Subject: Grinder for relieving round tools

We supply and service tool-room machines for small workshops and training centres. Our customers sharpen their own step drills, reamers, taps and form cutters, but send out anything that needs relief ground behind the edges. We want a hand-fed cylindrical tool grinder that does this job and ordinary round grinding too. We expect to sell 60 a year and can pay about €15,000 apiece.

The work is up to 125 mm in diameter, 180 mm long between centres and 4 kg, with two, three or four flutes. The drop behind each edge must be adjustable from nothing to 2 mm. On step drills part of it must run along the axis. Short tapers on chucked work reach 15° a side. Work speed should be stepless up to at least 120 rpm. Our customers own 5C collets, and fixtures for 12 mm T-slots to DIN 650.

They use 150 x 13 mm straight wheels and 80 x 50 mm cup wheels, all with 31.75 mm bores and marked for 33 m/s. An operator goes from one kind to the other several times a day and should not have to remount them. For clearance angles the wheel must rise 60 mm above the work's centre and tip 15° each way.

Traverse and feeds must take no more than 40 N at the hand. The in-feed must be readable to 0.025 mm on the work's diameter.

The machine stands in a bay 1.5 m wide and 1.2 m deep, including its table's travel, with doors and drawers shut. It may weigh 320 kg and is moved by a forklift with 100 x 40 mm forks. Supply is 240 V three-phase with earth, fused at 16 A. Grinding is dry, so expect abrasive dust. Stop must cut both the wheel and the work drive, and nothing may start by itself when the power comes back.

---

**What the tools and the bay ask for**

I take 50 N as the grinding force, 100 N to push the table, and 300 N each for the cross feed and the wheelhead's lift. The work moves past the wheel, and the wheel is fed across.

**Fitting the bay and staying under 320 kg**

1. *A welded sheet cabinet carries a cast bed.* A cast pedestal of 660 x 740 x 840 with 10 mm walls would weigh 2.35 m² x 0.010 m x 7200 kg/m³ = 169 kg in its four walls alone. The rest of the machine is estimated at 200 kg, so that fails. Walls of 1.5 mm sheet weigh 28 kg.
2. *The bed stands on three bolted lugs*, so an uneven cabinet top can't twist its ways. The plinth has fork openings 140 x 48.

**Moving nearly 90 kg with one hand**

3. *The table rolls on twenty 12 mm balls between hardened vee rails.* Table, workhead and work come to an estimated 88 kg. On a plain slide, friction would be 88 x 9.81 x 0.15 = 129 N, or 41 N at the lever's grip before any grinding.
4. *The lever drives through a 40:20 ring gear.* The table travels 245 mm. On a rack pinion of 48 mm pitch radius that is 292°, too far for an arm. A pinion of twice the radius would halve the angle, but it is 192 mm across and the bed is 134 high. The ring gear brings the lever's swing to 146°. A plunger lets the lever be reset in 30° steps, so short strokes are worked with it near level.
5. *The cross screw is M16x1 with 100 lines on its dial*, so one line is 0.02 mm on the diameter. A 2 mm pitch with the same dial would read 0.04 and fail.

**Any drop from one cam**

6. *The work moves for relief, not the wheel.* A cam on the work spindle has one lobe for each flute. It swings a rocker that pushes the workhead toward the wheel across each land, and a 270 N spring returns it. A separate cam for every drop would fill a cupboard. Instead a fulcrum slides 0 to 55 mm along the rocker. The cam rises 8 mm and its roller is 122.5 mm from the pivot. As the cam travels with the head, the stroke is 8 x 55 / (122.5 + 55) = 2.48 mm.
7. *The rocker's pivot lies opposite the head's swivel axis.* Roller and fulcrum push the head on opposite sides of that axis, with nearly equal moments, so they hardly twist it in its clamp.
8. *The relief slide runs on preloaded crossed rollers.* It is pushed at spindle height, 124.5 mm above the ways, which are 100 long. A plain slide would need clearance, in which the head would tip, and would lose at least 2 x 0.15 x 124.5 / 100 = 37% of the push to friction.
9. *The slide turns 45° each way under the head*, which adds axial relief. An Oldham disc keeps the spindle parallel meanwhile.

**Two wheels, none remounted**

10. *One double-ended 3450 rpm motor carries both wheels.* A new 150 wheel runs at π x 0.150 x 3450 / 60 = 27 m/s, so no belt or separate wheel spindle is needed. A single-ended motor would mean remounting and dressing several times a day. A quarter turn of the column presents the cup wheel.
11. *The column swivels 360° in 30° steps*, and a stop ring ends the turn so that cords can't wind up.
12. *The wheelhead rides on a 50 mm steel column with a 30 bore.* A key and an adjustable bronze gib hold its bearing while it is raised. At full height the wheel is 153 mm above the foot, and 50 N bends the slotted column 50 x 153³ / (3 x 210,000 x 219,000) = 0.0013 mm. The wheel sits 180 mm to one side, so the column also twists, which moves the wheel further; how far has to be worked out.
13. *Cross travel is 115 mm.* The wheel's axis starts 132 mm from the work's. A new wheel on 125 work needs 137.5, and a wheel worn to 110 on 10 work needs 60. The range covers 57 to 172.

**Stopping everything at once**

14. Start latches a contactor. Stop, the emergency stop, overload or power loss drops it. The work's speed control is fed from behind its contact, so the work drive stops too.

**Making 60 a year**

- Bed, cross slide, saddle, column foot and spindle housing: sand-cast iron, machined. Patterns suit 60 a year, and iron takes scraped ways.
- Guards, slide covers, motor leg and platform: sand-cast aluminium, drafted from their partings.
- Cabinet, door, drawer, control back and belt guard: laser-cut DC01 sheet, bent where needed, painted with the earth seats masked. The control case and the warning plate are aluminium sheet.
- Rails, cams and thrust pad: O1 tool steel, hardened and ground, with rounded inside corners.
- Spindle: 16MnCr5, hardened in the nose, where collets wear it.
- Gears and timing pulleys: one module 1.5 hob cuts the external gears and, held off, the T5 pulleys. The price leaves no reason to buy a second hob.
- Bought: both motors, six-jaw chuck, bearings, roller ways, belt, lamp, switchgear and fasteners.

**Order of assembly**

1. Weld and paint the cabinet; fit inlet and glands.
2. Fit rails, balls, table and traverse to the bed; preload the front rail, then tighten its screws through the table's plugged holes.
3. Fit cross screw, nut and slide to the bed and bolt it down, then fit foot, column, saddle, motor, guards and wheels.
4. Build the relief slide and spindle head on the bench. Set the workhead's base with its post on the table, then add slide, head, rocker, drive and belt guard.
5. Wire the drawer on the bench, slide it in and clamp the cords through its hatch.
6. Test earth continuity, insulation, both stops and rotation.

**Check against the brief**

- Work 125 x 180: met; the centres open to 225 and the cross travel suits. End faces over 88 mm foul the driver's pin, so such work goes on an arbor. Work of 4 kg: not shown. Half its 39 N and the grinding force can push the tail centre back with up to 70 x tan 30° = 40 N, against a spring of 25 N, so the grip of the centre's lock has to be worked out.
- Round grinding: met; the rocker slides back clear of the cam, and a screw holds the head on its centre line.
- Two, three and four flutes: met, one cam each. Drop 0 to 2 mm: met in chuck or collet, 2.48. Missed between centres: the tailstock doesn't move with the head, so the drop fades to nothing toward it. An arm from the spindle housing must carry the tail centre; its stiffness and the spring's force must be worked out. Axial share: met, up to as much as the radial.
- Tapers 15°: met, 20° each way.
- Work speed: met, 110 x 60 / 44 = 150 rpm.
- 5C collets and 12 mm T-slots: met.
- Wheels: met for speed, 27 m/s, and for changing over, as both stay mounted. Missed for the cup wheel on large work: a quarter turn brings a new one's face no further than 41 mm from the work's axis, so it takes work up to about 80 mm in diameter. The slide needs 35 mm more travel to the rear, with a longer bed arm, cross screw and apron: 62.5 - 41 = 21.5, tipping the cup brings its edge 6 nearer, and the rest is room to bring the work up. With the slide forward, that apron would run 32 mm into the tailstock's foot; how it is to clear the foot has to be worked out. Rise 60: met with the wheel level, 85. Tip 15°: met, 20°. Missed for both at once: the wheel sits 180 mm from the tilt axis, so tipping it 15° down lowers it by 46 mm and leaves a rise of 39; a new cup wheel's face, 223 mm out, drops by 57 and keeps only 28. The lift and column need 60 - 28 = 32 mm more, which costs some stiffness. The skirt that keeps grit off the lift screw has only 2 mm of room below it, so how to cover the column's longer slot has to be worked out.
- Hand force: met by calculation, 100 x 48 x 2 / 305 = 31 N at the lever, and about 8 N at the handwheels; real friction to be tested. Over the last 8 mm at each end of the table's travel a sprung stop adds up to 10 N, which makes (100 + 10) x 96 / 305 = 35 N. A spring of 92 N would take 60 N at the lever and fail. How hard the table stops on the soft springs is to be tested.
- In-feed: met, 0.02 mm on diameter.
- Bay: met, 1.25 m wide over the table's travel and 0.94 m deep with the hanging cords.
- Mass: met on an estimate of 270 kg; to be weighed. Forks: met.
- Supply: met for current, about 3 A of the 16. The 3450 rpm motor needs 60 Hz, and the buyer has yet to name the frequency. Stop and restart: met by the circuit.
- Dust: sealed bearings, felts and covers are fitted; life to be tested.
- Price: not shown; it must be costed against €15,000 before release. Hand feeds, sheet cabinet, bought units and the shared hob serve it.

Trade-offs, some of them still open:

- The wheel has no brake and coasts after Stop, as on most tool grinders. A plate on the wheelhead warns the operator to let both wheels come to rest before reaching in or turning the column. The hazard stays open: the run-down must be timed, and the buyer asked whether he requires a brake.
- The work drive's belt could draw in a finger or a sleeve beside the spindle's handwheel, so a sheet guard covers its front and rim. The plate behind it closes the space between the belt's runs, but for a gap of 13 mm round the lower pulley's hub. That admits a finger, so the plate needs a ring, fitted once the belt is tight, that leaves only the relief stroke's room.
- Changing a cam means removing handwheel, belt guard, belt, pulley and nut. The guard must be back on before the drive is used.
- The Oldham tongues have 0.07 mm of play, 0.16° each over 25 mm, so the spindle is clocked before locking.
- Purely axial relief isn't possible.
- The wheelhead's cords must be led round by hand while it swivels, and bend tightly near the ends of its turn. Their bend radius there has to be worked out, and the loops lengthened or the turn shortened to suit.
- Whether the spring keeps the roller on a four-lobe cam at full stroke and 150 rpm is to be tested.

The model below still lacks the tail centre's arm, the longer cross travel, the higher lift and the ring round the lower pulley's hub; release waits for all four and for the points left open above.

design.py (build123d, millimetres) builds the pieces and their assembly, and ends with product, the parts list, where each made piece names the folder of its shop programs. Its other words: bodies: what moves as one, the first standing still; joins: how the copies of a body hold; joints: a tree, each at 0 in the pose drawn; stops: copies that meet at the end of a range; couples: gears, screws, belts and cables; followers: pushed along until they touch; springs: their two ends; order: each copy with the way it comes from, and how far; show: about six seconds of the product at work; pushed: stays until it is moved on; yearly: how many are made in a year; spec: the ratings, loads, sizes and flows of such a product; drives: what moves each axis; tools: tool points with their payload; harnesses: wires and cables with their ends, holds and runs, cut to length. Part 1 of 10:

FILE: design.py
"""Universal cylindrical tool grinder, 5 1/2 x 8 in, with a motorised form-relief workhead.

The operator stands at +x; the table runs along y. Each module has a frame; its flat and cast pieces are built
about that frame's origin, turned pieces along their own z.
"""
import math
from dataclasses import dataclass
from functools import cache

from build123d import *


X, Y, Z, ORIGIN = Vector(1, 0, 0), Vector(0, 1, 0), Vector(0, 0, 1), (0, 0, 0)
CUT = Mode.SUBTRACT

# ---------------------------------------------------------------- main sizes
# Castings, corners of hardened pieces, and graduations
DRAFT, POCKET_DRAFT, STOCK, QUENCH_R, TICK_D, TICK_DEPTH, MARK_DEPTH = 1, 2, 3, 0.5, 1.5, 0.15, 0.3
SWIVEL_TICKS = 180  # 2 degrees each
BUSH_PRESS = 0.04  # a sintered bush is so much larger than its bore
DOWEL_PRESS = 0.01  # the hole that keeps a dowel is cut with a reamer so much under size
# Cabinet
CAB_W, CAB_L, CAB_H = 660, 740, 840
TOP_T, FLOOR_T, WALL_T = 3, 2, 1.5
LIP, PLINTH_H, PLINTH_INSET, RETURN = 28, 64, 5, 30
WALL_Z = PLINTH_H + LIP
WALL_H = CAB_H - LIP - WALL_Z
FRONT_X, END_Y = CAB_W / 2, CAB_L / 2
LIP_HOLE_X, FLOOR_HOLE_Z, TOP_HOLE_Z, PLUG_X, PLUG_Z = 225, 13, 18, -310, 796
FOOT_X, FOOT_Y, FOOT_PITCH, FOOT_PAD_T, FORK_Y, FORK_W, FORK_H = 298, 318, 32, 6, 160, 140, 48
CORD_D, MAINS_CORD_D, GLAND_SEAL, CLIP_OUT, CLIP_SCREW_UP = 7, 9.6, (10, 20), 4.5, 15  # the cords; where a gland's seal grips; a clip's eye and screw
RING_T, LOCK_WASHERS = 0.6, {4: (4.3, 8, 0.5), 5: (5.3, 10, 0.6)}  # a ring terminal's tongue; bore, outside and thickness to DIN 6798 A
DOOR_W, DOOR_H, DOOR_Z, DOOR_T = 614, 494, 370, 15
HINGE_OUT, HINGE_Y, HINGE_ZS, LATCH_Y, LATCH_Z = 6, 311, (180, 500), -270, 480
SHELF_Z = 380
DRAWER_L, DRAWER_W, DRAWER_H, DRAWER_Y, DRAWER_Z, DRAWER_TRAVEL = 340, 296, 128, 180, 652, 250
RUNNER_GAP = 30  # lets a socket up to the bed's bolt
PANEL_SLOPE, PANEL_FOOT, SWITCH_YS = 30, 30, (-105, -35, 35, 105)
PULL_Y, PULL_CENTRES = 72, 64  # the pull lies beyond the traverse lever's sweep
OUTLET_YS, OUTLET_Z, MOTOR_OUTLET_AT, INLET_Y, INLET_Z = (104, 140), 700, (-270, END_Y, 610), -30, 740  # for the cords of speed control, lamp and wheel motor
CLIP_YS, CLIP_Z, DRIP_CLIP_Z, MOTOR_CLIP_AT = (-190, -80, 30), 492, 600, (-170, END_Y, 610)  # along the back, under its glands, and on the right end
EARTH_STUD_Y, INLET_COVER_SIZE, INLET_COVER_DROP, INLET_GLAND_OUT, INLET_BACK, INLET_TERMINAL_R = -80, (130, 110), 20, 28, 22, 10
DRAWER_GLAND_YS, DRAWER_GLAND_Z, DIN_X, DIN_Z, DIN_H = (-112, -76, -40, -4), 45, -180, 10, 7.5
HATCH_SIZE, HATCH_LAPS = (108, 220), (7, 20)  # the opening over fuses, starter and terminals, and how far its cover laps it
DUCT_W, DUCT_H, DUCT_WALL, DUCT_SLOT, DUCT_PITCH, DUCT_STUD_IN = 25, 40, 1.2, 8, 12.5, 20  # slotted wiring duct
DUCTS = {"Front": (-92, -10, 225), "Rear": (-270, 40, 125)}  # middle and length, before and behind the rail
DUCT_WINDOWS = {"Front": ((2, 4, 6, 9, 12, 16), (4, 6)), "Rear": ((), (1, 4, 8))}  # the fingers of its rear and front wall that are broken out where wires leave
LOOM_X, LOOM_SADDLE_YS, TIE_SADDLE = -98, (70, 10, -50), (12.5, 4.5)  # tie saddles under the panel; a saddle's width and height
PANEL_EARTH_AT, TRAY_EARTH_AT = (-105, -125, DRAWER_H + WALL_T), (-145, -122, 0)
SWITCH_BACK, BUTTON_PITCH, ISOLATOR_BACK = 42, 10, 20  # behind the panel
ISOLATOR_BLOCK, ISOLATOR_ENTRIES = (36, 44, (-46, -10)), (11, -34)  # the switch block's width, height and limits; pitch and depth of its terminals
# Speed control
BOX_W, BOX_H, BOX_D, BOX_X, BOX_Z = 108, 207, 47, 236, 732.5
KNOB_UP, SWITCH_UP, SWITCH_PITCH, BOX_GLAND_X, BOX_GLAND_OUT, GLAND_NOSE, BOARD_GAP = 17, -64.5, 31.5, 34, 20, 22, 18
SCALE_TICKS, SCALE_ARC, SCALE_RADII, TRIM_HOLE = 51, 300, (24, 32, 36), (10, 88)
BOARD_W, BOARD_YS, BOARD_T, BOARD_R, BOARD_HOLE = 96, (-22, 68), 1.6, 2, 3.2
TERMINAL_XS, TERMINAL_Y, TERMINAL_PITCH = {"line": -28, "pilot": -11, "bridge": 27}, -16, 7.5  # on the board
POT_PADS_AT, GATE_PADS_AT, PAD_PITCH, FUSE_AT, FUSE_HOLE = (-8, 62), (12.6, 22), 4.8, (-31.75, 2.75), 2.7
TRIMMER_XS, TRIMMER_SLOT = (15, -18.5), (6, 59, 63)  # top and bottom speed; the width and ends of the slots through which they are set
BRIDGE_UP, BRIDGE_STUD_XS, BRIDGE_BASE_T, BRIDGE_TAGS = 86, (-24, 24), 3, (16, 7.5, 24)  # of the tags: two pitches and the height
BOX_SADDLE_X, BOX_SADDLE_UP, POT_LUGS = 44, 50, (18, -WALL_T - 10)  # the saddles of the bridge's leads; reach and depth of the potentiometer's lugs
SWITCH_LUG_DEPTH, PILOT_BACK = 17, 26  # behind the speed control's face
# Bed and table
TABLE_X, TABLE_Y, TABLE_Z = 219, 35, 1003
TABLE_W, TABLE_L, TABLE_T, TABLE_COVER_L = 200, 730, 28, 139
TABLE_RANGE = (-235, 10)  # takes the whole of 203 between centres past the wheel
BED_L, BED_H, BED_WALL, BED_PAD, BED_FLANGE, WAY_FLOOR = 604, 134, 10, 3, 18, 110
RAIL_W, RAIL_H, VEE_H, BALL_D, BALL_X, RAIL_GAP, CAGE_T = 25, 22, 12.5, 12, 53.5, 3, 2.4
BALLS, BALL_PITCH, CAGE_Y, RAIL_PITCH, BED_RAIL_L, TABLE_RAIL_L = 10, 46, 43, 140, 586, 700
CAGE_HEAD, CAGE_FOOT, CAGE_POCKET_D = (8, 6), (9, 2.4), BALL_D + 0.25  # width and height of each
MODULE, PRESSURE_ANGLE, PINION_TEETH, GEAR_W, GEAR_X = 1.5, 20, 64, 16, 17
PINION_R = MODULE * PINION_TEETH / 2
PINION_Y, SHAFT_H, LEVER_X, LEVER_L, GRIP_L = -73, 76, 172, 349, 88
RING_TEETH, SHAFT_GEAR_TEETH, RING_ADDENDUM = 40, 20, 0.8  # a ring gear on the lever's hub turns the pinion shaft twice as far
LEVER_DROP, STEP_UP = MODULE * (RING_TEETH - SHAFT_GEAR_TEETH) / 2, RING_TEETH / SHAFT_GEAR_TEETH
STOP_Y, STOP_SIZE, TABLE_LOCK_Y, TABLE_LOCK_Z, DOG_SIZE, DOG_SCREW_OUT, CUSHION = -248, (30, 20), 75, 139, (32, 42, 26), 3, 8
DOG_TOP, DOG_SLOT_Z, DOG_PITCH, DOG_PIN = 2, -17, 16, (4, 12)
DOG_SLOT, DOG_ROOM, DOG_DEPTHS = 6, 11, (6, 11)  # T-slot 6, DIN 650, along the table's front
DOG_NUT_W, DOG_NUT_NECK, DOG_NUT_H, DOG_NUT_L = 10, 5.6, 8, DOG_PITCH + 10  # section to DIN 508
DOG_STOP_X, PLUNGER_X, DOG_STOP_Z, TABLE_OILER_Y = 10, 23, -7, 25
WAY_XS, TABLE_RIB, CAGE_STOP_Y = (-80, 80.5), 2.5, 297  # the rear rail lies against its shoulder; the front one is set by screws
T_SLOT, T_ROOM, T_DEPTHS = 12, 20, (12, 20)  # T-slot 12, DIN 650
TAIL_WAY_X, TAIL_WAY_Y, TAIL_WAY_ENTRY = 53, 48, 28  # a second one, beyond the apron's reach, takes the tailstock: its place, start and the well that lets the nut in
T_NUT_W, T_NUT_NECK, T_NUT_H, T_NUT_THREAD = 18, 11.6, 14, 8  # DIN 508
RIB_YS, RIB_T, FLOOR_WALL, FRONT_BAND_Z, REAR_SPOT_X, LIFT_EYES = (-160, 20), 8, 12, 92, -99, [(-30, -190), (-30, 265), (-350, 190)]
END_KEYWAY_ZS, END_KEYWAY_DEPTH, END_HOLE_XS, END_HOLE_Z, SIDE_HOLES, OILER_Z = (70, 80), 1.5, (-20, 54), 30, [(-250, 111), (-237, 33)], 108
QUILL_D, QUILL_XS, COLLAR_X, SHAFT_XS, HUB_D, HUB_T, HUB_SOCKET = 32, (80, 140), 73.8, (-123, -82.8, 159.5), 86, 22, (29, 49)
QUILL_FLANGE, RING_JOURNAL_D, RING_PLAY, RING_GROOVE = (78, 106), 66, 0.1, (123, 6.4, 58)  # diameter and face; place, width and root of the groove that keeps the ring gear on
LEVER_HUB_D, LEVER_SKIRT_X, LEVER_GROOVE, LEVER_STEPS, LEVER_INDEX_R = 100, 137, (144, 5.2, 81), 12, 36.5  # the lever's hub is set round on the ring gear in steps
INDEX_PLUNGER, PLUNGER_PIN = (12, 1.5, 22), (6, 6)  # GN 617: its thread; diameter and stroke of its pin
SHAFT_D, REAR_JOURNAL_D, SHAFT_PLAY, BUSH_L, PINION_HUB, LEVER_D, LEVER_SHANK, GRIP_TAP = 16, 10, 0.04, 25, 26, 14, 12, 20
BUSH_D, REAR_BUSH = 20, (14, 16)  # outside of the front bush; outside and length of the rear one
END_FACE_Z, END_HOLE_D, SIDE_HOLE_D, TABLE_CHAMFER, TABLE_RIB_W = BED_FLANGE + 2, 10, 5, 1, 2 * (BALL_X - RAIL_W) - RAIL_GAP
EYE_D, CAGE_STOP_HOLE, SCREW_WAY_D, WAY_OIL_HOLES, OIL_GROOVE_DEPTH = 10, 5, 22, (6, 4, 3), 1
# Cross slide
CROSS_Y, CROSS_W, CROSS_REAR, CROSS_FRONT, CROSS_H = 190, 200, -383, -117, 165
SWIVEL_X, SLIDE_T, SLIDE_PAD, SLIDE_XS, SLIDE_W, SLIDE_COVER_L = -12, 28, 2, (-184, 97), 204, 85
APRON_W, APRON_T, APRON_ZS, APRON_FOLD, APRON_KNEE, APRON_SLOPE, APRON_STRIP = 196, 1.5, (-15, -2), 2, (20, 60), 24, (2, 9)  # its hem and top; the reach and radius of its droop
DOVETAIL_W, DOVETAIL_H, GIB_T = 120, 13, 6
CROSS_RANGE, FEED_PITCH, LIFT_PITCH, NUT_X, NUT_L, NUT_END, NUT_HEAD_D = (-40, 75), 1, 2, -35, 40, 62, 38
DECK_H, WAY_REAR, WAY_W, HORN_W, HORN_TIP, HORN_ROOT_Z = 162, -374, 190, 80, -441, 93
FLAT_Y, OIL_GROOVE_XS, WAY_OILER_Z, FELT_IN, FELT_SIZE = 81, (-332, -180), 155, 24, (24, 6, 4)
FEED_THREAD, FEED_SEATS, BRACKET_L, FEED_WHEEL_Z = (-452, -262), (9, 22), 36, 66  # along the cross screw
CROSS_DIAL_D, CROSS_TICKS, DIAL_NECK = 78, 100, (36, 49)  # the neck's diameter and start
FEED_D, LIFT_D, FEED_JOURNAL_D, WHEEL_SEAT_D, JOURNAL_PLAY, NUT_D, GIB_DIMPLE = 16, 12, 15, 12, 0.06, 28, 6.5
# Column and wheelhead
FOOT_D, COLUMN_D, COLUMN_BORE, COLUMN_OFFSET, COLUMN_SEAT, COLUMN_L = 170, 50, 30, -46, 12, 313
INDEX_R, INDEX_ANGLE, INDEX_HOLES, INDEX_D, COLUMN_PLAY, FOOT_SPOTS = 62, -75, 12, 8, 0.03, (28, 32)
FOOT_RIM, FOOT_CONE_H, FOOT_BOSS_H, SWIVEL_PILOT_D, SWIVEL_PILOT_H, SWIVEL_PLAY = 17, 48, 87, 30, 10, 0.06
SWIVEL, STOP_RING, RING_ROOM, SWIVEL_PIN_XS, SWIVEL_PIN_L = 180, (86, 4), (88, 4.5), (-23, 35), 12  # each way; the pins of slide and foot
LIFT_THREAD, CAP_H, CAP_SEAT, LIFT_WHEEL_Z = (-210, -80), 12, 3.5, 29  # above the column's top
HANDWHEEL_D, HANDWHEEL_HUB, HANDWHEEL_RIM, HANDLE_R, HANDLE_ANGLE, SPOKES, SPOKE_W, DIAL_TICKS = 140, 24, (19, 38), 61, 48, 3, 26, 50
SADDLE_Z, SADDLE_W, KEY_DROP, LIFT_RANGE = 1202, 156, 40, (-15, 85)
TILT_FACE, REAR_FACE, TILT_LOCK_X, REAR_LOCK_X, TILT, REAR_TILT, STOP_PIN_R = 48, -85, 39, -91, 20, 90, 52
SADDLE_BACK, SADDLE_SPLIT, CAP_FRONT, REAR_DISC, FOOT_ROOM, STOP_PIN_D, STOP_SLOT_DEPTH = -17, 10, 33, (135, 23), (64, 15), 6, 7
COLUMN_KEY, COLUMN_KEY_FLOOR, SADDLE_GIB, SADDLE_GIB_DIMPLE = (14, 9, 180), 20.5, (4, 8, 60), 4.2  # a key DIN 6885 E runs between the saddle's cap and a gib
COLUMN_KEY_X, COLUMN_KEY_Z = SADDLE_SPLIT - COLUMN_KEY[0] / 2, sum(LIFT_RANGE) / 2
LIFT_NUT_ZS, SKIRT_BORE, SKIRT_END, LIFT_PILOT = (-16, -8, 30), 24, -98, 30  # from the guide key: the nut's spigot, shoulder and top
QUILL_SEAT_X, QUILL_SEAT_D, SLIT_W = -140, 50, 2  # in the rear bracket
LOCK_D, LOCK_STEM, LOCK_THREAD, LOCK_TAP, LOCK_HEAD, LOCK_SOCKET = 8, 56, (5, 35), 26, (25, 18), (5, 5)  # from a lock knob's point; flats and depth for a key
WEDGE_L, WEDGE_ANGLE, WEDGE_GROOVE_W, WEDGE_SCREW_L, WEDGE_TAP = 10, 30, 7, 10, 16  # each swivel is clamped on a round dovetail of 60 degrees
WEDGE_SLOPE = math.tan(math.radians(WEDGE_ANGLE))
LOCK_PITCH, LOOSE, SHOE_BORE, SHOE_L, SHOE_SOCKET = 1.25, 180, 6.8, 6, (3, 6)  # half a turn frees a lock; a brass shoe in its point spares a face that slides
SPINDLE_LOCK_THREAD, SPINDLE_LOCK_POINT = (12, 1.75, 10, 48), 9.5  # the spindle lock is stouter, and solid
WHEEL_X, CENTRE_Z = 80, 1190
WHEEL_D, WHEEL_T, WHEEL_BORE, WHEEL_SEAT, FLANGE_D = 140, 13, 31.75, 173, 55
MOTOR_R, MOTOR_SEAM, MOTOR_NECK, MOTOR_SHAFT_D, ARBOR_THREAD, FLANGE_KEY = 50, 85, (50, 120, 158), 20, (12, 193, 208), (5, 25, 180)  # sizes, and places from the motor's middle
MOTOR_BOX, MOTOR_BOX_YS, MOTOR_GLAND_AT = ((-34, 34), (-80, 10)), (MOTOR_R + 1, MOTOR_R + 23), (0, MOTOR_R + 12, -80)  # the wheel motor's terminal box
SADDLE_CLIP_AT = (16, SADDLE_W / 2 + 0.2, -42)  # the screw of the clip that holds the wheel motor's cord
ARBOR_D, FLANGE_T, FLANGE_RELIEF, BLOTTER_D, BLOTTER_T = 16, 8, 1, 62, 0.3
GUARD_R, GUARD_ARC, GUARD_HUB_D, GUARD_BORE, GUARD_ZS = 95, (60, 248), 70, 50.1, (140, 154, 160)  # along the spindle: the hub's end, and both sides of the back
CUP_WHEEL, CUP_SHAFT_END = (80, 50, 6), 202  # diameter, height and wall; the shaft ends short there, in a thin nut
CUP_LID_D, CUP_LID_ZS, CUP_RING_D, CUP_SEAT_D, CUP_SEAT_Z = 102, (204.5, 226.5, 229), 100, 97, 204  # along the spindle: the lid's mouth, floor and top
LAMP_CORD_D, LAMP_LOOP = 5, [(-13, 3, -14), (-6, -12, -14), (12, -20, -13), (32, -24, -8), (35, -17, 4), (35, -9, 18)]  # from the wrist: out of the arm and into the head
LAMP_LEANS, LAMP_NECK, CORD_SLEEVE = (102.5, 44.5, 20), (27, -6, 18), (7, 10)  # of post, arm and neck; the neck from the wrist; the cord's strain-relief sleeves
POST_SLEEVE_SIZE, POST_CORD_ANGLE = (CORD_D, 9, 12), 250  # bore, outside and length of the sleeve that grips the cord in the lamp's foot
BELL_R, BELL_ANGLE = 30, 45  # its mouth flares, so that the cord bends no tighter whichever way the wheelhead is swivelled
LAMP_TUBE_R, ELBOW_D, WRIST_D, KNUCKLE_T, KNUCKLE_PIN, SHADE_R, SHADE_H = 7.5, 44, 26, 12, 8, 46, 90
LAMP_FOOT, LAMP_ELBOW, LAMP_WRIST, LAMP_PLATE_YS = (-169, 261, 1257), (-30, 0, 186), (72, 0, 277), (-31, -26)
# Workhead
HEAD_X, HEAD_Y, RELIEF_ANGLE = 212, -65, -45
HEAD_SLOT_X = TABLE_X - HEAD_X
TAPER, PILOT_D, SCALE_R, BASE_CLAMPS = 20, 80, 92, ((108, -90), (100, 45))  # swivel of the whole workhead; radius and angle of its screws, outside the relief slide's sweep
SUBPLATE_T, DECK_Z, LEDGE_Z, RELIEF_WAY_Z, RELIEF_TOP, SEAT_TOP = 15, 29, 34, 54, 103, 124
BASE_XS, BASE_YS, SUBPLATE_END = (-72, 86), (-185, 85), -255
SUBPLATE_W, SUBPLATE_SLOTS, SUBPLATE_SLOT_W, SUBPLATE_STEP, PILOT_H = 152, (3, 39), 11, (40, 2), 4.5
TOE_W, TOE_T, TOE_YS, SUBPLATE_TENONS = 40, 8, (61, 140), ((-215, -175), (65, 105))  # the subplate's toe takes its far screw; the tenons' limits in y
RELIEF_L, RELIEF_W, END_PLATE_T, SWIVEL_D = 132, 112, 10, 110
RELIEF_RIB_W, RELIEF_RIB_TOP, RELIEF_GAP, RELIEF_RANGE, SPRING_Z, SPRING_L = 32, 77, 0.5, (-3, 2.5), 65.5, 43
ROLLER_WAY, WAY_ROLLERS, WAY_HOLES, WAY_GAP = (100, 30, 15), (6, 9, 10), (50, 6, 9.5, 5.2), 1.2  # crossed-roller way, size 6: a pair of rails; diameter, number and pitch; pitch, place, counterbore
WAY_YS, WAY_ZS = (RELIEF_RIB_W / 2, RELIEF_RIB_W / 2 + ROLLER_WAY[1]), (RELIEF_WAY_Z + 1, RELIEF_WAY_Z + 1 + ROLLER_WAY[2])
OLDHAM_D, OLDHAM_ZS, OLDHAM_SLOT, OLDHAM_TRAVEL = 25, (104, 108.8), (8, 4), 3  # the disc's faces; width and depth of its slots
TONGUE_PLAY, OLDHAM_PLAY = 0.03, 0.07  # of tongues and tenons that locate, and of the disc's, which slide
TORQUE_POST_ZS, TORQUE_TONGUE_W, TORQUE_POST_HOLES = (13, 16), 12, (26, 32)  # the post's tongue in the fixture base; its holes in slide base and slide
BARREL_D, BARREL_REAR, BARREL_FRONT, NOSE, NOSE_D, TAIL = 96, -87, 50, 84, 55.56, -231
BEARING, BARREL_CORE, SEAL_D, SPINDLE_BORE, PULLEY_SEAT, CAM_SEAT, SLIP = (50, 80, 20), 70, 60, 35.1, 43, 48, 0.03  # bearing 32010: bore, outside, width; each nut's core passes the seat behind it
COLLET_D, COLLET_HEAD, COLLET_L, COLLET_CONE, DRAW_THREAD, NOSE_PITCH = 31.75, 37.3, 83.3, 10, (31.45, 1.27), 2.54  # 5C, in a nose of 2 3/16-10
LOCK_Y, GREASE_Y, COLLET_SEAT_Z, COLLET_PIN_Y = 15, -20, 22, 26
CAM_FACE, CAM_T, CAM_LOBES, CAM_RISE, CAM_PITCH_R, ROLLER_D = -129, 13, 2, 8, 52, 22
ARM_X, PAD_X, FULCRUM, FULCRUM_MAX, LOCK_OUT = 173, 58, 30, 55, 12
PIVOT_X, PIVOT_D, PIVOT_BEARING, PIVOT_WASHER = 78, 16, (22, 14), (28, 1)  # the rocker's pivot; outside and width of a needle cup HK 1614 and of the thrust washer
YOKE_SCREW, POST_BACK = (140, -17, 119), 25
HOLD_AT, HOLD_BRACKET_XS, HOLD_TURNS, SPINDLE_LOCK_TURNS = (PAD_X, 54, -27), (100, 116), 3, 5  # where the lock-out screw bears; how far it and the spindle lock stand out
YOKE_WALL_Y, ROCKER_STOP_Y, ROCKER_SPRING_AT, ROCKER_SPRING_L, ROCKER_SWING = 19, 28, (28, -28, -18), 24, 2.5
BELT_PITCH, BELT_W, BELT_Y, MOTOR_TEETH, SPINDLE_TEETH, BELT_CENTRES = 5, 16, -272, 60, 44, 137
PULLEY_W, RIM_T, MOTOR_HUB_D, SPINDLE_HUB_D = BELT_W + 1, 1.5, 81, 62
BELT_TEETH, BELT_BACK, BELT_TOOTH, PITCH_LINE = 107, 1, (2.65, 1.8, 1.2), 0.425  # T5, DIN 7721: a tooth's root, tip and height
PULLEY_GAP, PULLEY_THINNING = 1.95, 0.5  # the hob is held off and the teeth are thinned to leave the gaps of T5, form N
GEARMOTOR_Y, WORM_CENTRES, LEG_TOP, PLATFORM_SOLE, PLATFORM_TOP = -190, 41, 246, 251, 289  # with its jack screw backed off, the platform tips until the belt lifts off
FRAME_R, FRAME_XS, FRAME_SEAMS, END_CAP, BRUSH_X, TIE_BOLT_AT = 53, (-164, -41), (-136, -70), (21, -181), -152, 26  # the gearmotor's frame, from its output axis; radius and end of its bearing cap
GEAR_CASE_R, GEAR_CASE_AT, GEAR_CASE_YS, OUTPUT_D, MOTOR_PORT, PORT_D = 51, (4, 0, 14), (-65, 14), 16, (-168, -10, 4), 16
MOTOR_FOOT, STUD_PLATE_T = ((-156, -66), (-61, 61), (-35, -30)), 3
BELT_SPACER_L, BELT_GUARD_OUT, BELT_GUARD_DEPTH, BELT_GUARD_BORE, HUB_BAY_D = 25, 12, 29, 56, 88  # the guard lies so far outside the pulleys' tips; the stud plate's bay leaves the hub room when the platform tips
ELBOW_W, ELBOW_XS, ELBOW_ZS, ELBOW_LID_T, CORD_GRIP_AT = 30, (-60, -36), (-49, 18), 2, (-41, 0, -79)  # the conduit body, from the motor's port
GRIP_BUSH_L, SPLICE_AT, MOTOR_LEADS_AT = 25, (-50, 0, -20), (12, 0, 0)  # inside it
# Equipment on the cabinet's shelf
TAIL_H, TAIL_SLOT_X, TAIL_SEAT_Z = CENTRE_Z - TABLE_Z, HEAD_SLOT_X + TAIL_WAY_X, 17
TAIL_FOOT, TAIL_L, TAIL_WEB_T, TAIL_BARREL, TENON_H = ((35, 102), 20), 96, 26, ((-9, 36), 28), 3  # limits in x and height of the tailstock's foot and barrel
CENTRE_D, CENTRE_OUT, CENTRE_TRAVEL, CENTRE_ANGLE, CENTRE_TIP, CENTRE_BUSH = 12, 36, 12, 60, 0.8, (8, 16)  # DIN 806 point; bore and length of the bush
HEAD_CENTRE_SHANK, HEAD_CENTRE_OUT, HEAD_CENTRE_D = (12, 35), 24, 18
DRIVER_W, DRIVER_YS, DRIVER_ZS, DRIVER_RADII = 32, (-25, 55), (0.5, 8.5), (18, 28, 38, 48)
CAM_DROP, PEG_H = 40, 36  # the degrees in which the head returns, on every cam
TAILSTOCK_AT, HEAD_CENTRE_AT, PEG_AT = (150, -130), (250, -20), (200, 90)


def facing(place, way):
    """A frame at place whose z points along way."""
    way = Vector(way)
    return Plane(origin=place, x_dir=Y if abs(way.X) > 0.5 else X, z_dir=way).location


def axis_of(place):
    return Plane(place).z_dir


def polar(r, degrees):
    return r * math.cos(math.radians(degrees)), r * math.sin(math.radians(degrees))


def row(count, pitch):
    return [(k - (count - 1) / 2) * pitch for k in range(count)]


# ---------------------------------------------------------------- frames of the modules
DOOR = Pos(FRONT_X, 0, DOOR_Z)
DRAWER = Pos(FRONT_X, DRAWER_Y, DRAWER_Z)
PANEL_RUN = (DRAWER_H - PANEL_FOOT) * math.tan(math.radians(PANEL_SLOPE))
PANEL_WAY = Vector(polar(1, PANEL_SLOPE)[0], 0, polar(1, PANEL_SLOPE)[1])
SWITCH_PLACES = [Vector(-PANEL_RUN / 2, y, (DRAWER_H + PANEL_FOOT) / 2) + PANEL_WAY * WALL_T for y in SWITCH_YS]
BOX = facing((BOX_X, -END_Y, BOX_Z), -Y)
INLET_COVER = facing((WALL_T + BOX_D - FRONT_X, (INLET_Y + EARTH_STUD_Y) / 2, INLET_Z - INLET_COVER_DROP), -X)
INLET_GLAND = facing((INLET_GLAND_OUT - FRONT_X, INLET_Y, INLET_COVER.position.Z - INLET_COVER_SIZE[1] / 2), -Z)
BACK_CLIPS = [*[Pos(-FRONT_X, y, CLIP_Z) for y in CLIP_YS], *[Pos(-FRONT_X, y, DRIP_CLIP_Z) * Rot(90, 0, 0) for y in OUTLET_YS]]
END_CLIP = Pos(*MOTOR_CLIP_AT) * Rot(0, 0, -90)
BED = Pos(TABLE_X, 0, CAB_H)
TABLE = Pos(TABLE_X, TABLE_Y, TABLE_Z)
STOP_BLOCK, LOCK_BLOCK = (BED * Pos(TABLE_W / 2, y, 0) for y in (STOP_Y, TABLE_LOCK_Y))
TRAVERSE = BED * facing((0, PINION_Y, SHAFT_H), X)
LEVER = TRAVERSE * Pos(0, -LEVER_DROP, 0)
FEED = BED * facing((TABLE_W / 2, CROSS_Y, SHAFT_H), X)
SLIDE_DROP = SLIDE_T + SLIDE_PAD
SLIDE = Pos(SWIVEL_X, CROSS_Y, CAB_H + CROSS_H + SLIDE_DROP)
NUT_Z = SHAFT_H - CROSS_H - SLIDE_DROP
CROSS_NUT = SLIDE * facing((NUT_X + NUT_L / 2, 0, NUT_Z), -X) * Rot(0, 0, 180)
COLUMN = SLIDE * Pos(COLUMN_OFFSET, 0, COLUMN_SEAT)
COLUMN_TOP = COLUMN * Pos(0, 0, COLUMN_L)
SADDLE = Pos(SWIVEL_X + COLUMN_OFFSET, CROSS_Y, SADDLE_Z)
SADDLE_CLIP = SADDLE * Plane(SADDLE_CLIP_AT, -Y, -X).location * Pos(0, 0, -CLIP_SCREW_UP)
CLIPS = [*BACK_CLIPS, END_CLIP, SADDLE_CLIP]
MOTOR_AT = Vector(WHEEL_X, CROSS_Y, CENTRE_Z) - SADDLE.position
NEAR_END, FAR_END = SADDLE * facing(MOTOR_AT, -Y), SADDLE * facing(MOTOR_AT, Y)
LAMP = Pos(*LAMP_FOOT)
WRIST = LAMP * Pos(*LAMP_WRIST)
FIXTURE = Pos(HEAD_X, HEAD_Y, TABLE_Z)
RELIEF = FIXTURE * Rot(0, 0, RELIEF_ANGLE)
TORQUE_POST = RELIEF * Rot(0, 0, 90)
HEAD = Pos(HEAD_X, HEAD_Y, CENTRE_Z)
SPINDLE = HEAD * facing(ORIGIN, Y)
ARM, ROCKER = HEAD * Pos(ARM_X, 0, 0), HEAD * Pos(PIVOT_X, 0, 0)
ROLLER_AT = (CAM_PITCH_R - PIVOT_X, CAM_FACE + CAM_T / 2, 0)
GEARMOTOR = Pos(HEAD_X, GEARMOTOR_Y, CENTRE_Z + BELT_CENTRES)
OUTPUT = GEARMOTOR * facing((0, BELT_Y - GEARMOTOR_Y, 0), Y)
TAILSTOCK, HEAD_CENTRE, PEG = (Pos(*place, SHELF_Z) for place in (TAILSTOCK_AT, HEAD_CENTRE_AT, PEG_AT))
TAIL_CENTRE = TAILSTOCK * facing((0, TAIL_L / 2, TAIL_H), -Y)
CONDUIT = GEARMOTOR * Pos(*MOTOR_PORT)


# ---------------------------------------------------------------- features
def block(xs, ys, zs, mode=Mode.ADD, r=0):
    """A box between the given limits; r rounds its upright edges."""
    with BuildSketch(Plane.XY.offset(min(zs))) as plan:
        with Locations((sum(xs) / 2, sum(ys) / 2)):
            Rectangle(abs(xs[1] - xs[0]), abs(ys[1] - ys[0]))
        if r:
            fillet(plan.vertices(), r)
    extrude(plan.sketch, abs(zs[1] - zs[0]), dir=Z, mode=mode)


def figure(plane, outline):
    """A sketch through corners of (u, v), or (u, v, size): a positive size rounds the corner, a negative one chamfers it."""
    with BuildSketch(plane) as section:
        with BuildLine():
            Polyline([p[:2] for p in outline], close=True)
        make_face()
        for u, v, size in (p for p in outline if len(p) == 3 and p[2]):
            corner = section.vertices().sort_by_distance((u, v, 0))[0]
            if size > 0:
                fillet(corner, size)
            else:
                chamfer(corner, -size)
    return section.sketch


def oblong(us, vs, r=0):
    return [(us[0], vs[0], r), (us[1], vs[0], r), (us[1], vs[1], r), (us[0], vs[1], r)]


def prism(axis, outline, span, mode=Mode.ADD):
    """An outline drawn along an axis; u, v are y, z for X; x, z for Y; x, y for Z."""
    plane, way = {"X": (Plane.YZ, X), "Y": (Plane.XZ, Y), "Z": (Plane.XY, Z)}[axis]
    extrude(figure(Plane(way * span[0], plane.x_dir, plane.z_dir), outline), span[1] - span[0], dir=way, mode=mode)


def drafted(outline, start, end, angle=DRAFT, r=0, mode=Mode.ADD, plane=Plane.XY):
    """A cast form that narrows from its outline at the height start to the height end, whose edges r rounds."""
    way = plane.z_dir * math.copysign(1, end - start)
    with BuildPart() as form:
        extrude(figure(plane.offset(start), outline), abs(end - start), dir=way)
        draft([face for face in form.faces() if abs(face.normal_at().dot(way)) < 0.5], Plane(plane.offset(start).origin, z_dir=way), angle)
        if r:
            fillet(form.faces().sort_by(Axis(ORIGIN, way))[-1].edges(), r)
    add(form.part, mode=mode)


def parted(outline, plane, parting, ends, mode=Mode.ADD, **more):
    """A cast form that narrows both ways from the parting."""
    with BuildPart() as form:
        for end in ends:
            drafted(outline, parting, end, plane=plane, **more)
    add(form.part, mode=mode)


def turned(profile, at=ORIGIN, way=Z, mode=Mode.ADD, arc=(0, 360)):
    """A closed outline of (r, z) revolved about way."""
    frame = Plane(facing(at, way) * Rot(0, 0, arc[0]))
    revolve(figure(Plane(frame.origin, frame.x_dir, -frame.y_dir), profile), Axis(frame.origin, frame.z_dir), arc[1] - arc[0], mode=mode)


def cast_disc(d, ends, way, pull, at=ORIGIN, edge=3):
    """A cast round whose axis lies in the parting: its ends are drafted both ways from there."""
    r, (near, far) = d / 2, ends
    ridge = (r + 1) * math.tan(math.radians(1.2 * DRAFT))
    with BuildPart() as disc:
        turned([(0, near - ridge - 0.5), (r, near - ridge - 0.5, 3), (r, far + ridge + 0.5, edge), (0, far + ridge + 0.5)])
        prism("Y", [(-r - 1, near), (0, near - ridge), (r + 1, near), (r + 1, far), (0, far + ridge), (-r - 1, far)], both(d), Mode.INTERSECT)
    add(Plane(at, pull, way) * disc.part)


def blend(casting, r=3, where=lambda point: True):
    """Fillets the inside corners of a casting, or those whose middle passes a test."""
    sides = {}
    for face in casting.faces():
        for edge in face.edges():
            sides.setdefault(edge, []).append(face.normal_at(edge @ 0.5))
    fillet([edge for edge, normals in sides.items() if normals[0].dot(normals[-1]) < 0.9 and where(edge @ 0.5)
            and casting.part.is_inside(edge @ 0.5 + (normals[0] - normals[1]).normalized() * 0.1)], r)


def threaded(d, pitch, tip, shoulder, r=0):
    """The outline of an outside thread, with z rising: a chamfer at its tip and a relief, whose corners r rounds, before its shoulder."""
    way, deep = math.copysign(1, shoulder - tip), round(0.7 * pitch, 1)
    relief = shoulder - way * 2 * pitch
    outline = [(d / 2 - deep, tip), (d / 2, tip + way * deep), (d / 2, relief), (d / 2 - deep, relief, r), (d / 2 - deep, shoulder, r)]
    return outline if way > 0 else outline[::-1]


def seams(r, places):
    """The outline of the grooves where the parts of a round housing meet."""
    return [corner for z in places for corner in ((r, z - 1), (r - 0.7, z), (r, z + 1))]


def stepped(start, steps, bore=0, **where):
    """A shaft from start through steps of (diameter, end)."""
    profile, z = [(bore / 2, start)], start
    for d, end in steps:
        profile += [(d / 2, z), (d / 2, end)]
        z = end
    turned([*profile, (bore / 2, z)], **where)


def boss(d, places, way, length, mode=Mode.ADD):
    with Locations(*[facing(p, way) for p in places]):
        Cylinder(d / 2, length, align=(Align.CENTER, Align.CENTER, Align.MIN), mode=mode)


def drill(d, places, way, depth):
    boss(d, places, way, depth, CUT)


def reamed(d, place, way, depth, through=True):
    """A fitting bore, with a lead-in at each open end."""
    r, lead = d / 2, 0.5
    far = [(r, depth - lead), (r + lead, depth)] if through else [(r, depth)]
    turned([(0, 0), (r + lead, 0), (r, lead), *far, (0, depth)], place, way, CUT)


def hexagon(flats, place, way, length, mode=Mode.ADD):
    with BuildSketch(Plane(facing(place, way))) as section:
        RegularPolygon(flats / 2, 6, major_radius=False)
    extrude(section.sketch, length, dir=way, mode=mode)


def slot(width, start, end, way, depth, mode=CUT):
    """A round-ended slot between two centres."""
    start, end = Vector(start), Vector(end)
    with BuildSketch(Plane((start + end) / 2, end - start, way)) as section:
        SlotCenterToCenter((end - start).length, width)
    extrude(section.sketch, depth, dir=way, mode=mode)


def arc_slot(pin, r, arc, at, way, depth):
    """A slot 1 wider than its pin, which stops the pin's centre at the two angles of arc."""
    half, short = (pin + 1) / 2, math.degrees(0.5 / r)
    ends = (arc[0] + short, arc[1] - short)
    turned([(r - half, 0), (r + half, 0), (r + half, depth), (r - half, depth)], at, way, CUT, ends)
    drill(2 * half, [(facing(at, way) * Pos(*polar(r, a))).position for a in ends], way, depth)


def ticks(d, count, place, way, length=3.5):
    """Graduations on a rim, from the edge at place along way; each fifth is longer."""
    frame = facing(place, way)
    for marks, reach in (([k for k in range(count) if k % 5], length), (range(0, count, 5), length + 2)):
        if marks:
            drill(TICK_D, [(frame * Pos(*polar((d + TICK_D) / 2 - TICK_DEPTH, 360 * k / count))).position for k in marks], way, reach)


def both(half, middle=0):
    return middle - half, middle + half


def u_section(width, leg, t):
    """Sheet bent to a U at an inside radius of one thickness."""
    a, b = width / 2, width / 2 - t
    return [(-a, leg), (-a, 0, 2 * t), (a, 0, 2 * t), (a, leg), (b, leg), (b, t, t), (-b, t, t), (-b, leg)]


def pan(width, length, depth, t):
    """Sheet with four flanges bent up, corners relieved and closed to 0.2."""
    prism("Y", u_section(width, depth, t), both(length / 2 - 2.5 * t))
    prism("X", u_section(length, depth, t), both(width / 2 - 2.5 * t))
    for side in (-1, 1):
        block(both(width / 2), (side * length / 2, side * (length / 2 - t)), (2 * t, depth))
        block((side * width / 2, side * (width / 2 - t)), both(length / 2 - t - 0.2), (2 * t, depth))


def dovetail(low, high, z, height):
    """A 60 degree dovetail from low to high across its top."""
    run = height / math.tan(math.radians(60))
    return [(low + run, z), (high - run, z), (high, z + height), (low, z + height)]


def gib_section(edge, z, height):
    """The strip beside a dovetail whose top edge is at edge; it stands 0.5 clear below."""
    run = (height - 0.5) / math.tan(math.radians(60))
    return [(edge + 0.03 - run, z + 0.5), (edge + GIB_T - run, z + 0.5), (edge + GIB_T, z + height), (edge + 0.03, z + height)]


def engrave(marks):
    """Ticks on a face that looks up, each between two points."""
    for mark in marks:
        slot(TICK_D, *mark, -Z, MARK_DEPTH)


def gear(teeth, width, depth=2.25 * MODULE, shift=0, backlash=0, phase=0):
    """Involute teeth, as a hob cuts them; shift, in modules, holds the hob off, and the first tooth lies phase pitches from x."""
    pitch, angle = MODULE * teeth / 2, math.radians(PRESSURE_ANGLE)
    base, root = pitch * math.cos(angle), pitch + (shift - 1.25) * MODULE
    tip = root + depth

    def half_tooth(r):
        involute = [math.tan(a) - a for a in (angle, math.acos(min(1, base / r)))]
        return 90 / teeth + math.degrees(involute[0] - involute[1] + (shift * MODULE * math.tan(angle) - backlash / 2) / pitch)

    with BuildSketch(Plane.XY.offset(-width / 2)) as section:
        with BuildLine():
            for k in range(teeth):
                rising, falling, following = ([polar(r, 360 * (n + phase) / teeth + side * half_tooth(r)) for r in (root, (root + tip) / 2, tip)] for n, side in ((k, -1), (k, 1), (k + 1, -1)))
                ThreePointArc(*rising)
                Line(rising[2], falling[2])
                ThreePointArc(*falling)
                Line(falling[0], following[0])
        make_face()
    extrude(section.sketch, width, dir=Z)


@dataclass
class Swivel:
    """A dovetailed spigot that stands on a face at at. Wedges bear on the dovetail, so far from that face, and draw the two faces together.

    The first of sides has the lock knob."""
    d: float
    length: float
    groove: float
    at: Vector
    way: Vector
    sides: tuple

    @property
    def root(self):
        return (self.d - SWIVEL_PLAY) / 2 - WEDGE_GROOVE_W * WEDGE_SLOPE

    def spigot(self):
        r, (near, far) = (self.d - SWIVEL_PLAY) / 2, both(WEDGE_GROOVE_W / 2, self.groove)
        turned([(0, 0), (r, 0), (r, near), (self.root, near), (r, far), (r, self.length, -0.5), (0, self.length)], self.at, self.way)

    def socket(self):
        reamed(self.d, self.at, self.way, self.length + 0.5, through=False)

    def wedges(self, frame):
        """The place of each wedge's back, with z pointing outward."""
        across, back = Plane(facing(ORIGIN, -self.way)), self.root + WEDGE_GROOVE_W / 2 * WEDGE_SLOPE + WEDGE_L
        outs = [across.from_local_coords(polar(1, side)) for side in self.sides]
        return [frame * Plane(self.at + self.way * self.groove + out * back, self.way, out).location for out in outs]


def lock_hole(name):
    """The holes of a lock knob and its wedge screws: the thread lies next to the point, and the rest is clear."""
    for k, (point, out) in enumerate(lock_axes(name)):
        if name in (*SHOD_LOCKS, *WEDGES):
            drill(SHOE_BORE, [point], -out, WEDGE_L if name in WEDGES else SHOE_L + 2)
        drill(LOCK_D, [point - out * (2 * LOCK_PITCH if name in WEDGES else 1)], out, SADDLE_W)
        drill(CLEARANCE[LOCK_D], [point + out * (WEDGE_TAP if k else LOCK_TAP)], out, SADDLE_W)


# ---------------------------------------------------------------- standard parts
CAP_HEAD = {3: (5.5, 2.5), 4: (7, 3), 5: (8.5, 4), 6: (10, 5), 8: (13, 6), 10: (16, 8)}  # head, key
CLEARANCE = {3: 3.4, 3.5: 4, 4: 4.5, 5: 5.5, 6: 6.6, 8: 9, 10: 11, 12: 13.5}
HEXAGON = {4: (7, 3.2, 2.8), 5: (8, 4.7, 3.5), 6: (10, 5.2, 4), 8: (13, 6.8, 5.3), 10: (16, 8.4, 6.4), 12: (18, 10.8, 7.5), 16: (24, 14.8, 10)}  # flats, nut, head
ROUND_HEAD = {3: (5.6, 2.4), 3.5: (6.6, 2.9), 4: (8, 3.1), 5: (9.5, 2.75), 6: (10.5, 3.3), 8: (14, 4.4)}

@cache
def make_screw(kind, d, length):
    with BuildPart() as screw:
        if kind == "TAPPING":
            turned([(0, 0), (d / 2, 0), (d / 2, 0.8 * d - length), (0.35, -length), (0, -length)])
        else:
            turned([(0, 0), (d / 2, 0), (d / 2, 0.5 - length), (d / 2 - 0.5, -length), (0, -length)])
        if kind == "ISO4762":
            head, key = CAP_HEAD[d]
            turned([(0, 0), (head / 2, 0), (head / 2, 0.9 * d), (0.45 * head, d), (0, d)])
            hexagon(key, (0, 0, d), -Z, 0.55 * d, CUT)
        elif kind == "ISO4017":
            hexagon(HEXAGON[d][0], ORIGIN, Z, HEXAGON[d][2])
        elif kind == "ISO4026":
            hexagon(d / 2, ORIGIN, -Z, 0.5 * d, CUT)
        else:
            head, high = ROUND_HEAD[d]
            rim = (0.15 if kind == "ISO7380" else 0.45) * high
            turned([(0, 0), (head / 2, 0), (head / 2, rim), (0.38 * head, (rim + 2 * high) / 3), (0.22 * head, high), (0, high)])
            hexagon(0.6 * d, (0, 0, high), -Z, 0.6 * high, CUT)
    return screw.part


@cache
def make_nut(d, thin=False):
    with BuildPart() as nut:
        hexagon(HEXAGON[d][0], ORIGIN, Z, d / 2 if thin else HEXAGON[d][1])
        Hole(d / 2)
    return nut.part


@cache
def make_lock_nut(d):
    with BuildPart() as nut:
        hexagon(HEXAGON[d][0], ORIGIN, Z, HEXAGON[d][1])
        boss(HEXAGON[d][0] - 1, [ORIGIN], Z, HEXAGON[d][1] + 3)
        Hole(d / 2)
    return nut.part


@cache
def make_ring(bore, outside, width):
    """Washers, bushes, standoffs, pins and the envelope of a coil spring."""
    with BuildPart() as ring:
        stepped(0, [(outside, width)], bore)
    return ring.part


def coil_envelope(coil):
    return make_ring(coil["outer"] - 2 * coil["wire"], coil["outer"], coil["fitted_length"])


@cache
def make_spring_pin(d, length):
    """ISO 8752, as it sits in its hole."""
    with BuildPart() as pin:
        turned([(0.3 * d, 0), (d / 2 + 0.04, 0, -0.4), (d / 2 + 0.04, length, -0.4), (0.3 * d, length)])
        block((0, d), both(0.15), (0, length), CUT)
    return pin.part


@cache
def make_dowel(d, length):
    """ISO 8734, hardened, m6."""
    with BuildPart() as pin:
        turned([(0, 0), (d / 2 + 0.006, 0, -0.5), (d / 2 + 0.006, length, -0.5), (0, length)])
    return pin.part


@cache
def make_key(width, length):
    """DIN 6885 A, lying along z with its underside at x = 0."""
    with BuildPart() as key:
        slot(width, (0, 0, (width - length) / 2), (0, 0, (length - width) / 2), X, width, Mode.ADD)
    return key.part


@cache
def make_lock_washer(d):
    """Its teeth are drawn pressed flat."""
    bore, outside, thick = LOCK_WASHERS[d]
    with BuildPart() as washer:
        with BuildSketch():
            Circle(outside / 2)
            Circle(bore / 2, mode=CUT)
            with PolarLocations(outside / 2, 11):
                Rectangle(2, 0.4, mode=CUT)
        extrude(amount=thick)
    return washer.part


def make_gland(d, nose=0, cord=CORD_D):
    """Its seal is drawn up on the cord; nose lengthens its cap to a sleeve that steadies the cord."""
    flats, cap, high = {12: (15, 16.7, 22), 16: (19, 21.2, 25)}[d]
    with BuildPart() as gland:
        turned([(0, -8), (d / 2, -8), (d / 2, 5.5), (cap / 2, 5.5), (cap / 2, high - 6), (d / 2, high), (0, high)])
        if nose:
            boss(d, [Z * high], Z, nose)
        hexagon(flats, ORIGIN, Z, 3.5)
        Hole(d / 4 + 1)
        stepped(GLAND_SEAL[0], [(d, GLAND_SEAL[1])], cord)
    return gland.part


@cache
def make_clinch_stud():
    with BuildPart() as stud:
        stepped(0, [(4, 12)])
    return stud.part


@cache
def make_e_clip(groove):  # DIN 6799
    outside, mouth = {4: (9, 3.34), 6: (12, 5.26)}[groove]
    with BuildPart() as clip:
        stepped(0, [(outside, 0.7)], groove)
        prism("Z", [(0, -mouth / 2), (outside, -mouth), (outside, mouth), (0, mouth / 2)], (0, 1), CUT)
    return clip.part


def make_clinch_nut():
    with BuildPart() as nut:
        stepped(-0.9, [(6.4, 0), (8.7, 2)], 5)
    return nut.part


THRUST_H, THRUST_WASHER_T, THRUST_BALL_D = 9, 2.7, 4.76  # series 511


@cache
def make_shaft_washer(bore, outside):
    """The ring of a thrust bearing that turns with the shaft."""
    with BuildPart() as washer:
        turned(oblong((bore / 2, outside / 2 - 0.1), (THRUST_H - THRUST_WASHER_T, THRUST_H)))
        with Locations((0, 0, THRUST_H / 2)):
            Torus((bore + outside) / 4, THRUST_BALL_D / 2, mode=CUT)
    return washer.part


@cache
def make_thrust_bearing(bore, outside):
    """Its housing washer, with the caged balls."""
    track = (bore + outside) / 4
    with BuildPart() as bearing:
        turned(oblong((bore / 2 + 0.5, outside / 2), (0, THRUST_WASHER_T)))
        turned(oblong((bore / 2 + 0.5, outside / 2 - 0.5), both(0.5, THRUST_H / 2)))
        with Locations((0, 0, THRUST_H / 2)):
            with PolarLocations(track, 10):
                Sphere(THRUST_BALL_D / 2)
    return bearing.part


@cache
def make_ball():
    with BuildPart() as ball:
        Sphere(BALL_D / 2)
    return ball.part


@dataclass
class Screws:
    """A pattern of like screws: places are under the heads, way is where the shanks point."""
    kind: str
    d: float
    length: float
    places: list
    way: Vector

    def moved(self, frame):
        """The same screws as seen from another frame."""
        return Screws(self.kind, self.d, self.length, [(frame * Pos(p)).position for p in self.places], (frame * Pos(self.way)).position - frame.position)

    @property
    def hole(self):
        return CLEARANCE[self.d]

    @property
    def counterbore(self):
        return math.ceil(CAP_HEAD[self.d][0] + 1)

    @property
    def tips(self):
        return [Vector(p) + self.way * self.length for p in self.places]

    def clear(self, sink=0, depth=None, corner=0):
        drill(self.hole, self.places, self.way, depth or self.length)
        for place in self.places if sink else ():
            turned([(0, 0), (self.counterbore / 2, 0, corner), (self.counterbore / 2, sink), (0, sink)], place, -self.way, CUT)

    def tap(self, beyond=3):
        drill(round(0.77 * self.d, 1) if self.kind == "TAPPING" else self.d, self.places, self.way, self.length + beyond)

    def at(self, frame=Location()):
        return [frame * facing(p, -self.way) * make_screw(self.kind, self.d, self.length) for p in self.places]

    def under(self, frame, grip, piece):
        """A nut or washer on each shank, grip from the head."""
        return [frame * facing(Vector(p) + self.way * grip, self.way) * piece for p in self.places]

    @property
    def name(self):
        return f"{self.kind} {'' if self.kind == 'TAPPING' else 'M'}{self.d:g}x{self.length:g}"


CAP, HEX, SET, BUTTON, PAN, TAPPING = "ISO4762", "ISO4017", "ISO4026", "ISO7380", "ISO7045", "TAPPING"

# ---------------------------------------------------------------- screw patterns, each in its module's frame
LUG_W, LUG_REACH, LUG_PAD_D, LUGS = 36, 13, 21, [(0, -315), (0, 315), (CROSS_REAR - 13, CROSS_Y)]
BED_BOLTS = Screws(HEX, 10, 20, [(x, y, -2 * TOP_T) for x, y in LUGS], Z)
FOOT_PADS = [Pos(x, y, FLOOR_T) * Rot(0, 0, 0 if y > 0 else 180) for x in both(FOOT_X) for y in both(FOOT_Y)]
LEVELLING_SCREW = Screws(HEX, 10, 25, [(0, FOOT_PITCH / 2, 25 - FLOOR_T)], -Z)
ANCHOR_AT = (0, -FOOT_PITCH / 2, -FLOOR_T)
CLIP_SCREW = Screws(TAPPING, 3.5, 9.5, [(-2, 0, CLIP_SCREW_UP)], X)
SADDLE_CLIP_SCREW = Screws(PAN, 4, 10, CLIP_SCREW.places, X)
DUCT_STUDS = [(x, end, 0) for x, y, length in DUCTS.values() for end in both(length / 2 - DUCT_STUD_IN, y)]
PANEL_FRONT_SCREWS = Screws(TAPPING, 3.5, 9.5, [(WALL_T, y, 16) for y in both(120)], -X)
PANEL_REAR_SCREWS = Screws(TAPPING, 3.5, 9.5, [(-DRAWER_L - WALL_T, y, DRAWER_H - 12) for y in both(110)], X)
PULL_SCREWS = Screws(PAN, 4, 10, [(0, y, 16) for y in both(PULL_CENTRES / 2, PULL_Y)], X)
DRAWER_STOP = Screws(CAP, 5, 10, [(-DRAWER_TRAVEL - CAP_HEAD[5][0] / 2, 0, DRAWER_H + WALL_T)], -Z)
HATCH_SCREWS = Screws(BUTTON, 5, 8, [(DIN_X, y, DRAWER_H + 2 * WALL_T) for y in both((HATCH_SIZE[1] + HATCH_LAPS[1]) / 2)], -Z)
CATCH_SCREWS = Screws(TAPPING, 3.5, 9.5, [(FLOOR_T, y, DRAWER_H + 19) for y in both(18)], -X)
DIN_SCREWS = Screws(PAN, 4, 8, [(DIN_X, y, DIN_Z + 1) for y in both(115)], -Z)
EARTH_STUD = Screws(HEX, 5, 16, [(-FRONT_X, EARTH_STUD_Y, INLET_Z)], X)
INLET_COVER_SCREWS = Screws(PAN, 4, 8, [(x, 0, 0) for x in both(INLET_COVER_SIZE[0] / 2 - 10)], Z)
BOX_SCREWS = Screws(BUTTON, 5, 10, [(0, y, WALL_T) for y in both(60)], -Z)
CASE_SCREWS = Screws(PAN, 4, 8, [(-34, 77, BOX_D), (34, 77, BOX_D), (0, -32.5, BOX_D)], -Z)
BOARD_PLACES = [(-28, 43), (28, 43), (-43, -5), (43, -5)]
FACE_SCREWS = Screws(PAN, 3, 6, [(x, y, BOX_D) for x, y in BOARD_PLACES], -Z)
BOARD_Z = BOX_D - WALL_T - BOARD_GAP - BOARD_T
BOARD_SCREWS = Screws(PAN, 3, 6, [(x, y, BOARD_Z) for x, y in BOARD_PLACES], Z)
RAIL_SCREWS = Screws(CAP, 6, 25, [(-4, y, 15) for y in row(5, RAIL_PITCH)], -Z)
PRELOAD_SCREWS = Screws(SET, 6, 25, [(BALL_X + RAIL_GAP / 2 + RAIL_W + 25, y, WAY_FLOOR + VEE_H) for y in row(5, RAIL_PITCH)], -X)
CAGE_STOPS = [(x, y, WAY_FLOOR - 10) for x in both(BALL_X + 2.3) for y in both(CAGE_STOP_Y)]
RAIL_OFF = (RAIL_W + RAIL_GAP) / 2
BED_RAILS = [Rot(0, 0, turn) * Pos(-BALL_X - RAIL_OFF, 0, WAY_FLOOR) for turn in (0, 180)]
TABLE_RAILS = [Rot(0, 0, turn) * Pos(BALL_X - RAIL_OFF, 0, -TABLE_T) * Rot(180, 0, 0) for turn in (0, 180)]
CAGES = [BED * Pos(x, CAGE_Y, WAY_FLOOR + VEE_H) for x in both(BALL_X)]
RACK_YS = (PINION_Y - TABLE_Y - TABLE_RANGE[1] - 42, PINION_Y - TABLE_Y - TABLE_RANGE[0] + 42)
RACK_SCREWS = Screws(CAP, 5, 16, [(GEAR_X, y, -TABLE_T - TABLE_RIB - 4.5) for y in (RACK_YS[0] + 9, RACK_YS[1] - 9)], Z)
COVER_SCREWS = Screws(HEX, 6, 20, [(10, y, -19) for y in both(78)], -X)
TABLE_COVERS = [Rot(0, 0, turn) * Pos(TABLE_L / 2, 0, 0) for turn in (-90, 90)]
SLIDE_COVER, APRON = Pos(SLIDE_XS[0], 0, -SLIDE_PAD) * Rot(0, 0, 180), Pos(SLIDE_XS[1], 0, 0)
APRON_SCREWS = Screws(PAN, 4, 12, [(APRON_T + APRON_STRIP[0], y, APRON_ZS[0] + APRON_STRIP[1] / 2) for y in row(4, 58)], -X)
SHIELD_SPOT_DEPTH = 1  # the spot face under the shield screw's head
SHIELD_SCREW = Screws(CAP, 5, 10, [(TABLE_COVER_L - 10, 0, -SHIELD_SPOT_DEPTH)], -Z)
DOG_SCREWS = Screws(CAP, 5, 20, [(12, y, DOG_SLOT_Z - DOG_TOP) for y in both(DOG_PITCH / 2)], -X)
DOGS = [Pos(TABLE_W / 2, STOP_Y - TABLE_Y - end + side * ((DOG_SIZE[1] + STOP_SIZE[1]) / 2 + DOG_SCREW_OUT), DOG_TOP) for side, end in zip((1, -1), TABLE_RANGE)]  # right, left
